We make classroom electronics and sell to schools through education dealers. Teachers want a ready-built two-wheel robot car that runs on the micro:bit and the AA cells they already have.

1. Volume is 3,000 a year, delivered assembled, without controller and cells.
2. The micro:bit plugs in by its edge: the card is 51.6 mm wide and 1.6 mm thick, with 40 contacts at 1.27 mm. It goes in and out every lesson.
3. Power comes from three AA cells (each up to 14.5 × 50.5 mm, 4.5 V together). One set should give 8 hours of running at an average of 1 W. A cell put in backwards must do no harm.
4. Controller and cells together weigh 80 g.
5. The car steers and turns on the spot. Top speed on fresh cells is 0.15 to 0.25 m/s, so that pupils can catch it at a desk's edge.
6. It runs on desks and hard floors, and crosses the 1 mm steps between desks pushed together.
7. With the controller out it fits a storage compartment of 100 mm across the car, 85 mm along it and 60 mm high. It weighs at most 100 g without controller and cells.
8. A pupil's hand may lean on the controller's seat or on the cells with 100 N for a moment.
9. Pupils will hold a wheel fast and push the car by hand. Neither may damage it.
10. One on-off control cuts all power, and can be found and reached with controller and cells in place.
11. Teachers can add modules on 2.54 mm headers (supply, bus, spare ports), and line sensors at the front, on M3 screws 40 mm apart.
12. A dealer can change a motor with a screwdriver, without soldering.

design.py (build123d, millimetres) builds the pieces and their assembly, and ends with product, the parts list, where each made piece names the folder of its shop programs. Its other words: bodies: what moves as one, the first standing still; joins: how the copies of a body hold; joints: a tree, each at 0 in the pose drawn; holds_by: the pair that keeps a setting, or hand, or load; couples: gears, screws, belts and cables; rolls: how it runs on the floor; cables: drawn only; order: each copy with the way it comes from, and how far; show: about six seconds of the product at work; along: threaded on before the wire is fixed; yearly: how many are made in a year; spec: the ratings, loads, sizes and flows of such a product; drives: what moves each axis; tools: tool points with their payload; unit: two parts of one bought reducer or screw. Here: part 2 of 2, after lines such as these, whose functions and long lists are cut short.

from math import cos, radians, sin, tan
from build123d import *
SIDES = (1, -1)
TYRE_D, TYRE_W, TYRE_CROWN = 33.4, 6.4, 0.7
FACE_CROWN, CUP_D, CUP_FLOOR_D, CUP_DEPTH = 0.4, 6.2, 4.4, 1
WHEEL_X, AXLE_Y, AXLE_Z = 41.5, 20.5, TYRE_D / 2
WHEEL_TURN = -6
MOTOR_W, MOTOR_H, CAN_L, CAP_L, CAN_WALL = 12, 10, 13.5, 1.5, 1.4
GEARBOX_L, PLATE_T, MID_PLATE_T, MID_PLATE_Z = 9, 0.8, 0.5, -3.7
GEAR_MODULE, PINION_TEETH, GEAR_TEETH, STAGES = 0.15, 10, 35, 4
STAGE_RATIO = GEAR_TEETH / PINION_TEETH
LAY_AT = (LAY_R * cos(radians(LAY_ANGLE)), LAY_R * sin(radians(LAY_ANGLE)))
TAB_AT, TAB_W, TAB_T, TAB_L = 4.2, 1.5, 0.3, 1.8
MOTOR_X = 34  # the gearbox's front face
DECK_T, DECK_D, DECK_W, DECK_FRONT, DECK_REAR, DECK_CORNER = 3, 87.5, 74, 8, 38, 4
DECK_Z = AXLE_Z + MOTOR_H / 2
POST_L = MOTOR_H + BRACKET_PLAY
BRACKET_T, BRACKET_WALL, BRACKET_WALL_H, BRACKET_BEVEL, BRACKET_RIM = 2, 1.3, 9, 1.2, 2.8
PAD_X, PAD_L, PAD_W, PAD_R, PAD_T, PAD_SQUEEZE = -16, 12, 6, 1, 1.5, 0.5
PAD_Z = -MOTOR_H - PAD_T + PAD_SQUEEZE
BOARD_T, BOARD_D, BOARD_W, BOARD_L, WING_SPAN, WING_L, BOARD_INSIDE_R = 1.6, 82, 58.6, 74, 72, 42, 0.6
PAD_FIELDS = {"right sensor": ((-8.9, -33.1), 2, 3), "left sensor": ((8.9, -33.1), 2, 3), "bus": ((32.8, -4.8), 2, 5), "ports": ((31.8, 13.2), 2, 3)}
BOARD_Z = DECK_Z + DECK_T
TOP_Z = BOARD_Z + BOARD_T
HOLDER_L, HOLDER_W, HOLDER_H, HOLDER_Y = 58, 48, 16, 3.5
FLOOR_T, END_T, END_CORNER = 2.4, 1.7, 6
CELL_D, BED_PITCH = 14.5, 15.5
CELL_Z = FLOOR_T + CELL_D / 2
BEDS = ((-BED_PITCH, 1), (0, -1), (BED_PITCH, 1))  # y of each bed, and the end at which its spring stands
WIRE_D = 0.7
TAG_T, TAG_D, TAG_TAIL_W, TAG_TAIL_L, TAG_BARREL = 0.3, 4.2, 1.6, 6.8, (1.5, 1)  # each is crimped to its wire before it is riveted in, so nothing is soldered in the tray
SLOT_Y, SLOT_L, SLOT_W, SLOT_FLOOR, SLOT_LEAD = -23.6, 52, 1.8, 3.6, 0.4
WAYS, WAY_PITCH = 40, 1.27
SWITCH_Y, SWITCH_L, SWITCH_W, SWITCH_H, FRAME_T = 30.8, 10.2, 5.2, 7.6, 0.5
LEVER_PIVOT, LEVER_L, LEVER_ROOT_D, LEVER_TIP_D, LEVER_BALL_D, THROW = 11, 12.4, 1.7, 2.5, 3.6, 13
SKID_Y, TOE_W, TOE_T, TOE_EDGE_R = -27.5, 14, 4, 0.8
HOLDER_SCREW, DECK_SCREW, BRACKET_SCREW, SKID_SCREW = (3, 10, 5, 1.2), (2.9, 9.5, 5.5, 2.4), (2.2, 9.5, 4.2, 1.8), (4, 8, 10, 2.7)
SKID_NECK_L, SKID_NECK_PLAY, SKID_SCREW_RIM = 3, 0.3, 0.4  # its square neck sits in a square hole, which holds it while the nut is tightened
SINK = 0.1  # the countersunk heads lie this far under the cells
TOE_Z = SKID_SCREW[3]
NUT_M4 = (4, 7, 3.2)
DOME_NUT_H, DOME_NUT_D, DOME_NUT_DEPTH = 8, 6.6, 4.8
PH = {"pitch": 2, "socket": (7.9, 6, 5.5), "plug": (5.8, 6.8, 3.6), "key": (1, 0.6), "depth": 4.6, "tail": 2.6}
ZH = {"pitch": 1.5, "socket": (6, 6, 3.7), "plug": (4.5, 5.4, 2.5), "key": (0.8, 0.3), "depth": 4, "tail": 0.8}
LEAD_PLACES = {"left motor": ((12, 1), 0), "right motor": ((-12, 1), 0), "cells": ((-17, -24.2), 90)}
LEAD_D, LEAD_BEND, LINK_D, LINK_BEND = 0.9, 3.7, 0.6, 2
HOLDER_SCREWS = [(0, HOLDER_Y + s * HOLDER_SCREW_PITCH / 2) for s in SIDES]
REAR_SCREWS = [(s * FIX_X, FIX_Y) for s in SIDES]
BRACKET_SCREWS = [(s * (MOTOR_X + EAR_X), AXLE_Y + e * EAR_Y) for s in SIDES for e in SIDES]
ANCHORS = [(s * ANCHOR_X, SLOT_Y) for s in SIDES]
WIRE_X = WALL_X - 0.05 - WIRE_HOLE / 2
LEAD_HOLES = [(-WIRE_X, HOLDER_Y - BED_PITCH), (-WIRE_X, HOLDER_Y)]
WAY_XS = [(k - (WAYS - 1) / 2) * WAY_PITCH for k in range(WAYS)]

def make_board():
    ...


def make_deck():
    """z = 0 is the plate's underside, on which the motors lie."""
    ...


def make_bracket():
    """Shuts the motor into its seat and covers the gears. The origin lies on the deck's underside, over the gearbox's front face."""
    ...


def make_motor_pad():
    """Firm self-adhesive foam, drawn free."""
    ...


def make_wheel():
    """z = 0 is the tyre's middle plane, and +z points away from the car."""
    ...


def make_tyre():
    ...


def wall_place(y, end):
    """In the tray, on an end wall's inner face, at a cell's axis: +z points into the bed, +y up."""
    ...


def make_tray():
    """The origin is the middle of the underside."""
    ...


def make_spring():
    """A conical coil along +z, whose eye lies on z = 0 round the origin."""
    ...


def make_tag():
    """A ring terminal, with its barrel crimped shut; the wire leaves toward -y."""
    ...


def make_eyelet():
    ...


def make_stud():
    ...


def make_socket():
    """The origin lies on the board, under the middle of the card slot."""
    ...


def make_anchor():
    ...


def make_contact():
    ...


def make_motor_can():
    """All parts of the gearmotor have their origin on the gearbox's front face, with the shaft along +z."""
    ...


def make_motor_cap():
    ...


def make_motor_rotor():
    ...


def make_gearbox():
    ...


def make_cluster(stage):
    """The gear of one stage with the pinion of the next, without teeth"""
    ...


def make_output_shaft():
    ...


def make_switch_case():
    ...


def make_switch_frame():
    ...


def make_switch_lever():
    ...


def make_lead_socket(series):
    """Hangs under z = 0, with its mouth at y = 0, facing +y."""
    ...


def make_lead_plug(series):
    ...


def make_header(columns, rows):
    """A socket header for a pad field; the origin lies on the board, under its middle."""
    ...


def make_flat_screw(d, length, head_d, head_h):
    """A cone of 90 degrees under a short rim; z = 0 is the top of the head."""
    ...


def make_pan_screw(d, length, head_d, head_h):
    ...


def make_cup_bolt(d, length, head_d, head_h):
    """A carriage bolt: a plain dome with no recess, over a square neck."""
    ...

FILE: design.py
def make_nut(d, flats, height):
    with BuildPart() as nut:
        with BuildSketch():
            RegularPolygon(flats / 2, 6, major_radius=False)
        extrude(amount=height)
        with BuildSketch(Plane.XZ):
            Polygon((d / 2, 0), (flats / 2, 0), (flats * 0.6, flats * 0.06), (flats * 0.6, height - flats * 0.06), (flats / 2, height), (d / 2, height), align=None)
        revolve(axis=Axis.Z, mode=Mode.INTERSECT)
    return nut.part


def make_dome_nut():
    """DIN 1587 M4."""
    bore, hexagon, dome = NUT_M4[0] / 2, NUT_M4[2], DOME_NUT_D / 2
    with BuildPart() as nut:
        add(make_nut(*NUT_M4))
        with BuildSketch(Plane.XZ):
            with BuildLine():
                Polyline((0, DOME_NUT_H), (0, DOME_NUT_DEPTH), (bore, DOME_NUT_DEPTH), (bore, hexagon), (dome, hexagon), (dome, DOME_NUT_H - dome))
                RadiusArc((dome, DOME_NUT_H - dome), (0, DOME_NUT_H), -dome)
            make_face()
        revolve(axis=Axis.Z)
    return nut.part


def motor_place(side):
    return Location(Plane((side * MOTOR_X, AXLE_Y, AXLE_Z), x_dir=(0, side, 0), z_dir=(side, 0, 0)))


def wheel_place(side):
    return motor_place(side) * Pos(0, 0, WHEEL_X - MOTOR_X)


def bracket_place(side):
    return Location((side * MOTOR_X, AXLE_Y, DECK_Z), (0, 0, 90 - 90 * side))


def contact_place(y, end):
    return Pos(0, HOLDER_Y, TOP_Z) * wall_place(y, end)


def tag_place(y, end):
    """The tags point down, but for the two that the short link joins, which point at each other."""
    return contact_place(y, end) * Rot(0, 0, 0 if end < 0 or y < 0 else 90 if y > 0 else -90)


def lead_place(name):
    (x, y), turn = LEAD_PLACES[name]
    return Location((x, y, BOARD_Z), (0, 0, turn))


if __name__ == "__main__":
    spring, tag, eyelet, stud, contact, anchor = make_spring(), make_tag(), make_eyelet(), make_stud(), make_contact(), make_anchor()
    wheel, tyre, bracket, pad = make_wheel(), make_tyre(), make_bracket(), make_motor_pad()
    can, cap, rotor, gearbox, shaft = make_motor_can(), make_motor_cap(), make_motor_rotor(), make_gearbox(), make_output_shaft()
    first, second, third = (make_cluster(stage) for stage in range(STAGES - 1))
    motor_socket, motor_plug = make_lead_socket(ZH), make_lead_plug(ZH)
    port_header, bus_header = make_header(*PAD_FIELDS["ports"][1:]), make_header(*PAD_FIELDS["bus"][1:])
    holder_screw, deck_screw, bracket_screw = make_flat_screw(*HOLDER_SCREW), make_pan_screw(*DECK_SCREW), make_pan_screw(*BRACKET_SCREW)
    switch_at = Pos(0, SWITCH_Y, TOP_Z)
    assembly = Compound(children=[
        Pos(0, 0, BOARD_Z) * make_board(),  # Main board-1
        Pos(0, SLOT_Y, TOP_Z) * make_socket(),  # Socket housing-1
        *[Pos(x, SLOT_Y, TOP_Z) * contact for x in WAY_XS],  # Socket contact
        *[Pos(x, y, TOP_Z) * anchor for x, y in ANCHORS],  # Socket anchor
        *[Pos(*PAD_FIELDS[name][0], TOP_Z) * port_header for name in ("right sensor", "left sensor", "ports")],  # Port header
        Pos(*PAD_FIELDS["bus"][0], TOP_Z) * bus_header,  # Bus header-1
        switch_at * make_switch_case(),  # Switch case-1
        switch_at * make_switch_frame(),  # Switch frame-1
        switch_at * Pos(0, 0, LEVER_PIVOT) * Rot(0, THROW, 0) * make_switch_lever(),  # Switch lever-1
        lead_place("cells") * make_lead_socket(PH),  # Lead socket-1
        lead_place("cells") * make_lead_plug(PH),  # Lead plug-1
        *[lead_place(name) * motor_socket for name in ("left motor", "right motor")],  # Motor socket
        *[lead_place(name) * motor_plug for name in ("left motor", "right motor")],  # Motor plug
        Pos(0, HOLDER_Y, TOP_Z) * make_tray(),  # Cell tray-1
        *[tag_place(y, s * end) * tag for s in SIDES for y, end in BEDS],  # Crimp tag
        *[contact_place(y, end) * Pos(0, 0, TAG_T) * spring for y, end in BEDS],  # Cell spring
        *[contact_place(y, end) * Pos(0, 0, TAG_T + WIRE_D) * eyelet for y, end in BEDS],  # Spring eyelet
        *[contact_place(y, -end) * Pos(0, 0, TAG_T) * stud for y, end in BEDS],  # Contact rivet
        Pos(0, 0, DECK_Z) * make_deck(),  # Deck-1
        *[bracket_place(s) * bracket for s in SIDES],  # Motor bracket
        *[bracket_place(s) * Pos(PAD_X, 0, PAD_Z) * pad for s in SIDES],  # Motor pad
        *[motor_place(s) * gearbox for s in SIDES],  # Gearbox frame
        *[motor_place(s) * can for s in SIDES],  # Motor can
        *[motor_place(s) * cap for s in SIDES],  # Motor end cap
        *[motor_place(s) * rotor for s in SIDES],  # Motor rotor
        *[motor_place(s) * Pos(*LAY_AT) * first for s in SIDES],  # First gear
        *[motor_place(s) * second for s in SIDES],  # Second gear
        *[motor_place(s) * Pos(-LAY_AT[0], -LAY_AT[1]) * third for s in SIDES],  # Third gear
        *[motor_place(s) * Rot(0, 0, WHEEL_TURN) * shaft for s in SIDES],  # Output shaft
        *[wheel_place(s) * Rot(0, 0, WHEEL_TURN) * wheel for s in SIDES],  # Wheel
        *[wheel_place(s) * tyre for s in SIDES],  # Tyre
        *[Location((x, y, DECK_Z - POST_L - BRACKET_T), (180, 0, 0)) * bracket_screw for x, y in BRACKET_SCREWS],  # Bracket screw
        *[Pos(x, y, TOP_Z) * deck_screw for x, y in REAR_SCREWS],  # Deck screw
        *[Pos(x, y, TOP_Z + FLOOR_T - SINK) * holder_screw for x, y in HOLDER_SCREWS],  # Holder screw
        Location((0, SKID_Y, TOE_Z), (180, 0, 0)) * make_cup_bolt(*SKID_SCREW),  # Skid screw-1
        Location((0, SKID_Y, TOE_Z + TOE_T), (0, 0, 30)) * make_dome_nut(),  # Skid nut-1
    ])


def copies(name, count):
    return [f"{name}-{k + 1}" for k in range(count)]


def lead(finish, *points, d=LEAD_D):
    return {"d": d, "finish": finish, "through": [["chassis", list(at), list(way)] for at, way in points]}


def motor_lead(side, rear):
    """From a tab on the motor's end cap, under the rear boss and the deck's front edge, to its way in the plug.
    Both motors are wired alike, red to way 1: from the rear tab on the left, and so from the front tab on the right."""
    tab = MOTOR_X - GEARBOX_L - CAN_L - CAP_L - TAB_L
    (x, y), _ = LEAD_PLACES["left motor"]
    bend = LEAD_BEND + (rear > 0) * (LEAD_D + 0.1)  # the rear tab's lead runs outside the front one's
    return lead("red plastic" if rear == side else "black plastic",
                ((side * tab, AXLE_Y + rear * TAB_AT, AXLE_Z), (-side, 0, 0)),
                ((side * (tab - bend), AXLE_Y + rear * TAB_AT - bend, AXLE_Z), (0, -1, 0)),
                ((side * (x - LEAD_BEND - rear * ZH["pitch"] / 2), DECK_FRONT - LEAD_D, DECK_Z - 2 * LEAD_D), (side, -0.9, 0.8)),
                ((side * (x - rear * ZH["pitch"] / 2), y + ZH["plug"][1] - ZH["depth"], BOARD_Z - ZH["socket"][2] / 2), (0, -1, 0)))


TAG_END_Z = TOP_Z + CELL_Z - TAG_TAIL_L


def cell_lead(finish, hole, pole):
    """From a crimp tag down through the tray's floor and the board, to its way in the plug."""
    (x, y), _ = LEAD_PLACES["cells"]
    return lead(finish, ((*hole, TAG_END_Z), (0, 0, -1)), ((*hole, BOARD_Z + 0.6), (0, 0, -1)),
                ((hole[0] - 1, hole[1] - 6, BOARD_Z - 5), (0, -1, 0)) if pole < 0 else ((hole[0] + 1.2, hole[1] - 4.5, BOARD_Z - 3.6), (0.3, -1, 0)),
                ((x - PH["plug"][1] + PH["depth"], y + pole * PH["pitch"] / 2, BOARD_Z - PH["socket"][2] / 2), (1, 0, 0)))


def near_link():
    """From the rear bed's spring tag through the gap in the rib to the middle bed's plus tag."""
    return lead("black plastic", *(((WIRE_X, HOLDER_Y + y, TOP_Z + CELL_Z), (0, -1, 0)) for y in (BED_PITCH - TAG_TAIL_L, TAG_TAIL_L)), d=LINK_D)


def floor_link():
    """From the rear bed's plus tag down through the floor, along the groove, and up to the front bed's spring tag."""
    a, b = Vector(-WIRE_X, HOLDER_Y + BED_PITCH), Vector(WIRE_X, HOLDER_Y - BED_PITCH)
    along, level = (b - a).normalized(), Vector(0, 0, TOP_Z + LINK_D / 2 + 0.05)
    above = level + Vector(0, 0, LINK_BEND)
    return lead("black plastic", ((a.X, a.Y, TAG_END_Z), (0, 0, -1)), (a + above, (0, 0, -1)), (a + along * LINK_BEND + level, along),
                (b - along * LINK_BEND + level, along), (b + above, (0, 0, 1)), ((b.X, b.Y, TAG_END_Z), (0, 0, 1)), d=LINK_D)


GEARMOTOR = "N20 DC motor 6 V 0.67 A with 150:1 gearbox, 3 mm D-shaft"
TOGGLE = "sub-miniature toggle switch SPDT 28 V 3 A, PCB pins"
SOCKET = "micro:bit edge connector, upright, surface mount, 40 ways at 1.27, 1 A, PA9T housing for reflow, contacts 0.4 um gold over 1.3 um nickel"
HOLDER = "battery holder UM-3 x 3 for three AA cells, with crimped 26 AWG leads"
UP, DOWN = [0, 0, 1], [0, 0, -1]
HANDS = (("left", 1, 1), ("right", 2, -1))
TRAIN = (("rotor", "Motor rotor", 0), ("first gear", "First gear", 1), ("second gear", "Second gear", 0), ("third gear", "Third gear", -1), ("wheel", "Output shaft", 0))
LEAD_SOCKETS, LEAD_PLUGS = (["Lead socket-1", *copies("Motor socket", 2)], ["Lead plug-1", *copies("Motor plug", 2)])
HEADERS = [*copies("Port header", 3), "Bus header-1"]
MOTOR_PARTS = ("Gearbox frame", "Motor can", "Motor end cap", *(piece for _, piece, _ in TRAIN))


def thread(male, d, pitch, start, end):
    return [{"male": male, "d": d, "pitch": pitch, "from": [0, 0, start], "to": [0, 0, end]}]


product = {
    "name": "Two-wheel micro:bit robot car",
    "yearly": 3000,
    "pieces": {
        "Main board": {"folder": "main_board", "material": "FR4", "finish": "#0fa85e plastic"},  # its printed legend says "NO LITHIUM CELLS" on the right wing, beside the holder
        "Deck": {"folder": "deck", "material": "ABS", "finish": "white plastic"},
        "Motor bracket": {"folder": "motor_bracket", "material": "ABS", "finish": "white plastic"},
        "Motor pad": {"folder": "motor_pad", "material": "foam", "finish": "black rubber"},
        "Wheel": {"folder": "wheel", "material": "ABS", "finish": "#ece8e2 plastic"},
        "Tyre": {"folder": "tyre", "material": "silicone", "finish": "black rubber"},
        "Socket housing": {"bought": SOCKET, "material": "PA9T", "finish": "#f5c93a plastic", "grams": 2.8},
        "Socket contact": {"bought": SOCKET, "material": "phosphor bronze", "finish": "tin", "grams": 0.02},
        "Socket anchor": {"bought": SOCKET, "material": "brass", "finish": "tin", "grams": 0.1},
        "Cell tray": {"bought": HOLDER, "material": "PP", "finish": "black plastic", "grams": 9.5},
        "Cell spring": {"bought": HOLDER, "material": "spring steel", "finish": "nickel", "grams": 0.36},
        "Crimp tag": {"bought": HOLDER, "material": "brass", "finish": "nickel", "grams": 0.05},
        "Spring eyelet": {"bought": HOLDER, "material": "brass", "finish": "brass", "grams": 0.12},
        "Contact rivet": {"bought": HOLDER, "material": "brass", "finish": "nickel", "grams": 0.15},
        "Gearbox frame": {"bought": GEARMOTOR, "material": "brass", "finish": "brass", "grams": 2.4},
        "Motor can": {"bought": GEARMOTOR, "material": "steel", "finish": "zinc steel", "grams": 3.6},
        "Motor end cap": {"bought": GEARMOTOR, "material": "PA6", "finish": "black plastic", "grams": 0.3},
        "Motor rotor": {"bought": GEARMOTOR, "material": "steel", "finish": "copper", "grams": 1.6},
        "First gear": {"bought": GEARMOTOR, "material": "steel", "finish": "steel", "grams": 0.15},
        "Second gear": {"bought": GEARMOTOR, "material": "steel", "finish": "steel", "grams": 0.2},
        "Third gear": {"bought": GEARMOTOR, "material": "steel", "finish": "steel", "grams": 0.25},
        "Output shaft": {"bought": GEARMOTOR, "material": "steel", "finish": "steel", "grams": 1},
        "Switch case": {"bought": TOGGLE, "material": "bakelite", "finish": "#8c1616 plastic", "grams": 0.7},
        "Switch frame": {"bought": TOGGLE, "material": "steel", "finish": "nickel", "grams": 1.4},
        "Switch lever": {"bought": TOGGLE, "material": "brass", "finish": "chrome", "grams": 0.5},
        "Lead socket": {"bought": "JST PH socket S2B-PH-SM4-TB, 2 ways, 2 A", "material": "PA6", "finish": "#efe8d2 plastic", "grams": 0.3},
        "Lead plug": {"bought": "JST PH plug PHR-2, keyed, 2 ways, 2 A", "material": "PA6", "finish": "white plastic", "grams": 0.1},
        "Motor socket": {"bought": "JST ZH socket S2B-ZR-SM4A-TF, 2 ways, 1 A", "material": "PA6", "finish": "#efe8d2 plastic", "grams": 0.15},
        "Motor plug": {"bought": "JST ZH plug ZHR-2, keyed, 2 ways, 1 A", "material": "PA6", "finish": "white plastic", "grams": 0.05},
        "Port header": {"bought": "socket header 2.54 mm, 2 x 3 ways, upright, 8.5 high, 3 mm tails", "material": "PA6", "finish": "black plastic", "grams": 0.65},
        "Bus header": {"bought": "socket header 2.54 mm, 2 x 5 ways, upright, 8.5 high, 3 mm tails", "material": "PA6", "finish": "black plastic", "grams": 1.1},
        # The screws in the deck form their own threads, which keep them fast without preload
        "Holder screw": {"bought": "countersunk cross-head tapping screw for plastics 3x10, small head 5 x 1.2", "material": "steel", "finish": "nickel", "grams": 0.45,
                         "threads": thread(True, HOLDER_SCREW[0], -1.35, -HOLDER_SCREW[3], -HOLDER_SCREW[1])},
        "Deck screw": {"bought": "TAPPING 2.9x9.5", "finish": "nickel"},
        "Bracket screw": {"bought": "TAPPING 2.2x9.5", "finish": "nickel"},
        "Skid screw": {"bought": "cup head square neck bolt M4x8, A2, polished head 10 x 2.7, with locking patch", "material": "stainless steel 304", "finish": "stainless steel", "grams": 1.8,
                       "threads": thread(True, SKID_SCREW[0], 0.7, -SKID_NECK_L, -SKID_SCREW[1])},
        "Skid nut": {"bought": "DIN1587 M4", "finish": "nickel"},
    },
    "bodies": {
        "chassis": ["Main board-1"],
        "toggle": ["Switch lever-1"],
        **{f"{hand} {name}": [f"{piece}-{k}"] + ([f"Wheel-{k}", f"Tyre-{k}"] if name == "wheel" else []) for hand, k, _ in HANDS for name, piece, _ in TRAIN},
    },
    "joins": [
        *[[c, "Main board-1", "solder"] for c in copies("Socket contact", WAYS) + copies("Socket anchor", 2) + LEAD_SOCKETS + HEADERS + ["Switch case-1"]],
        *[[plug, socket, "press"] for plug, socket in zip(LEAD_PLUGS, LEAD_SOCKETS)],  # pushed home into a friction lock, and pulled out again
        *[[f"Motor pad-{k}", f"Motor bracket-{k}", "glue"] for _, k, _ in HANDS],  # self-adhesive
        *[[f"Wheel-{k}", f"Output shaft-{k}", "press"] for _, k, _ in HANDS],  # the ribs hold it on, the flat carries the torque
        *[[f"Tyre-{k}", f"Wheel-{k}", "press"] for _, k, _ in HANDS],  # stretched over the rim's ridge
    ],
    "joints": [
        *[{"name": f"{hand} {name}", "type": "hinge", "on": "chassis", "moves": f"{hand} {name}", "axis": [1, 0, 0],
           "at": [side * (WHEEL_X if name == "wheel" else MOTOR_X - GEARBOX_L / 2), AXLE_Y + side * lay * LAY_AT[0], AXLE_Z + lay * LAY_AT[1]]}
          for hand, _, side in HANDS for name, _, lay in TRAIN[::-1]],
        {"name": "power", "type": "hinge", "on": "chassis", "moves": "toggle", "at": [0, SWITCH_Y, TOP_Z + LEVER_PIVOT], "axis": [0, -1, 0], "range": [0, 2 * THROW],
         "holds_by": ["Switch lever-1", "Switch frame-1"]},
    ],
    "couples": [{"follows": f"{hand} {fast[0]}", "drive": f"{hand} {slow[0]}", "ratio": -STAGE_RATIO, "between": [f"{fast[1]}-{k}", f"{slow[1]}-{k}"], "unit": True}
                for hand, k, _ in HANDS for fast, slow in reversed(list(zip(TRAIN, TRAIN[1:])))],
    # Each gearmotor runs at 110 rpm free, 0.19 m/s on the floor. It gives its rated torque at 0.15 A, and stalls at 0.43 A and 0.08 N m; its tyre slips at 0.01 N m.
    "drives": [{"joint": f"{hand} wheel", "by": [f"Motor can-{k}", f"Motor rotor-{k}"], "rated": 0.022, "peak": 0.08, "speed": 660, "brake": False} for hand, k, _ in HANDS],
    "rolls": {"along": [0, -1, 0], "wheels": [[f"{hand} wheel", f"Tyre-{k}"] for hand, k, _ in HANDS]},
    "tools": [{"on": "Cell tray-1", "at": [0, 0, TOP_Z + CELL_Z], "payload_kg": 0.08}],  # three cells and the micro:bit, taken at their common centre
    # Cell rail: three AA cells in series by the holder's two links, 4.5 V, 1 A with both motors stalled. The red and black leads (26 AWG) reach plug J2 (JST PH, 2 A).
    # Motor rail: from J2 through the 1.5 A polyfuse, the reverse guard and the toggle, 4.5 V, 1 A. The toggle is the stop: it cuts this rail and the next.
    # Zener D2 (5.6 V, 1.5 W) clamps the motor rail when the car is pushed by hand.
    # Logic rail: Schottky diode and MCP1700 regulator, 3.3 V, 0.15 A, to the card socket and the pad fields. Both decoders are fed from between diode and regulator.
    # Left motor: H-bridge Q101 to Q104 (4 A MOSFETs) with decoder U101, forward P16 and reverse P15, polyfuse F101, plug J3 (JST ZH, 1 A), red and black lead.
    # Right motor: H-bridge Q201 to Q204 with decoder U201, forward P14 and reverse P13, polyfuse F201, plug J4 (JST ZH, 1 A), red and black lead.
    # With plus on its red lead a motor turns anticlockwise, seen from the shaft's end. Forward makes the left red lead plus, and the right one minus.
    # Each decoder keeps a leg's high side off while its low side is on. Each motor's polyfuse holds 0.15 A and trips at 0.3 A, for a wheel that is held.
    # The bridges coast, or brake by shorting the windings. The car has no encoder, sensor or fan of its own.
    "cables": [
        *[motor_lead(side, rear) for side in SIDES for rear in SIDES],
        cell_lead("red plastic", LEAD_HOLES[0], 1),
        cell_lead("black plastic", LEAD_HOLES[1], -1),
        near_link(),
        floor_link(),
    ],
    "order": [
        {"put": ["Main board-1"]},
        {"put": LEAD_SOCKETS, "from": DOWN, "travel": 10},
        {"put": ["Socket housing-1", *copies("Socket contact", WAYS), *copies("Socket anchor", 2)], "from": UP, "travel": 10},  # reflowed, then its anchors are soldered
        {"put": HEADERS, "from": UP, "travel": 10},
        {"put": ["Switch case-1", "Switch frame-1", "Switch lever-1"], "from": UP, "travel": 10},
        {"group": "deck", "steps": [{"put": ["Deck-1"]}, {"put": ["Skid screw-1"], "from": DOWN, "travel": 10}, {"put": ["Skid nut-1"], "from": UP, "travel": 25}]},
        {"put": ["@deck"], "from": DOWN, "travel": 15},  # the board goes onto the deck's dowels
        {"put": copies("Deck screw", 2), "from": UP, "travel": 12},
        {"put": ["Cell tray-1", *copies("Crimp tag", 6), *copies("Cell spring", 3), *copies("Spring eyelet", 3), *copies("Contact rivet", 3)], "from": UP, "travel": 20},  # its plug goes ahead, through the board's slot
        {"put": copies("Holder screw", 2), "from": UP, "travel": 25},
        # The car is turned over once: each motor drops into its saddles, and its bracket onto the pegs
        *[step for hand, k, _ in HANDS for step in (
            {"put": [f"{piece}-{k}" for piece in MOTOR_PARTS], "from": DOWN, "travel": 15},
            {"group": f"{hand} bracket", "steps": [{"put": [f"Motor bracket-{k}"]}, {"put": [f"Motor pad-{k}"], "from": UP, "travel": 12}]},
            {"put": [f"@{hand} bracket"], "from": DOWN, "travel": 15})],
        {"put": copies("Bracket screw", 4), "from": DOWN, "travel": 10},
        {"put": copies("Motor plug", 2), "path": [[0, ZH["depth"] + 0.3, 0], [0, 0, -15]]},
        {"put": ["Lead plug-1"], "path": [[-PH["depth"] - 0.3, 0, 0], [0, 0, -15]]},
        *[step for hand, k, side in HANDS for step in (
            {"group": f"{hand} wheel", "steps": [{"put": [f"Wheel-{k}"]}, {"put": [f"Tyre-{k}"], "from": [side, 0, 0], "travel": 10}]},
            {"put": [f"@{hand} wheel"], "from": [side, 0, 0], "travel": 12})],
    ],
    "show": [
        {"move": {"power": 2 * THROW}, "seconds": 0.5},
        {"move": {"roll": 160}, "seconds": 1.6},
        {"move": {"roll": -60}, "seconds": 2.2},
        {"move": {"roll": 0}, "seconds": 1.2},
        {"move": {"power": 0}, "seconds": 0.5},
    ],
    "spec": {
        "size": [2 * (WHEEL_X + FACE_CROWN) + TYRE_W, DECK_REAR + BOARD_L / 2, 50.5],
        "grams": 87,
        "volts": 4.5, "watts": 1, "run_hours": 8,
        "loads": [{"on": "Socket housing-1", "newtons": 100, "way": DOWN, "at": [0, SLOT_Y, TOP_Z + SLOT_FLOOR]},  # for a moment: a hand that plugs the micro:bit in and leans on it
                  {"on": "Cell tray-1", "newtons": 100, "way": DOWN, "at": [0, HOLDER_Y, TOP_Z + FLOOR_T]}],  # the same on the cells, whose tray lies flat on the board
    },
}
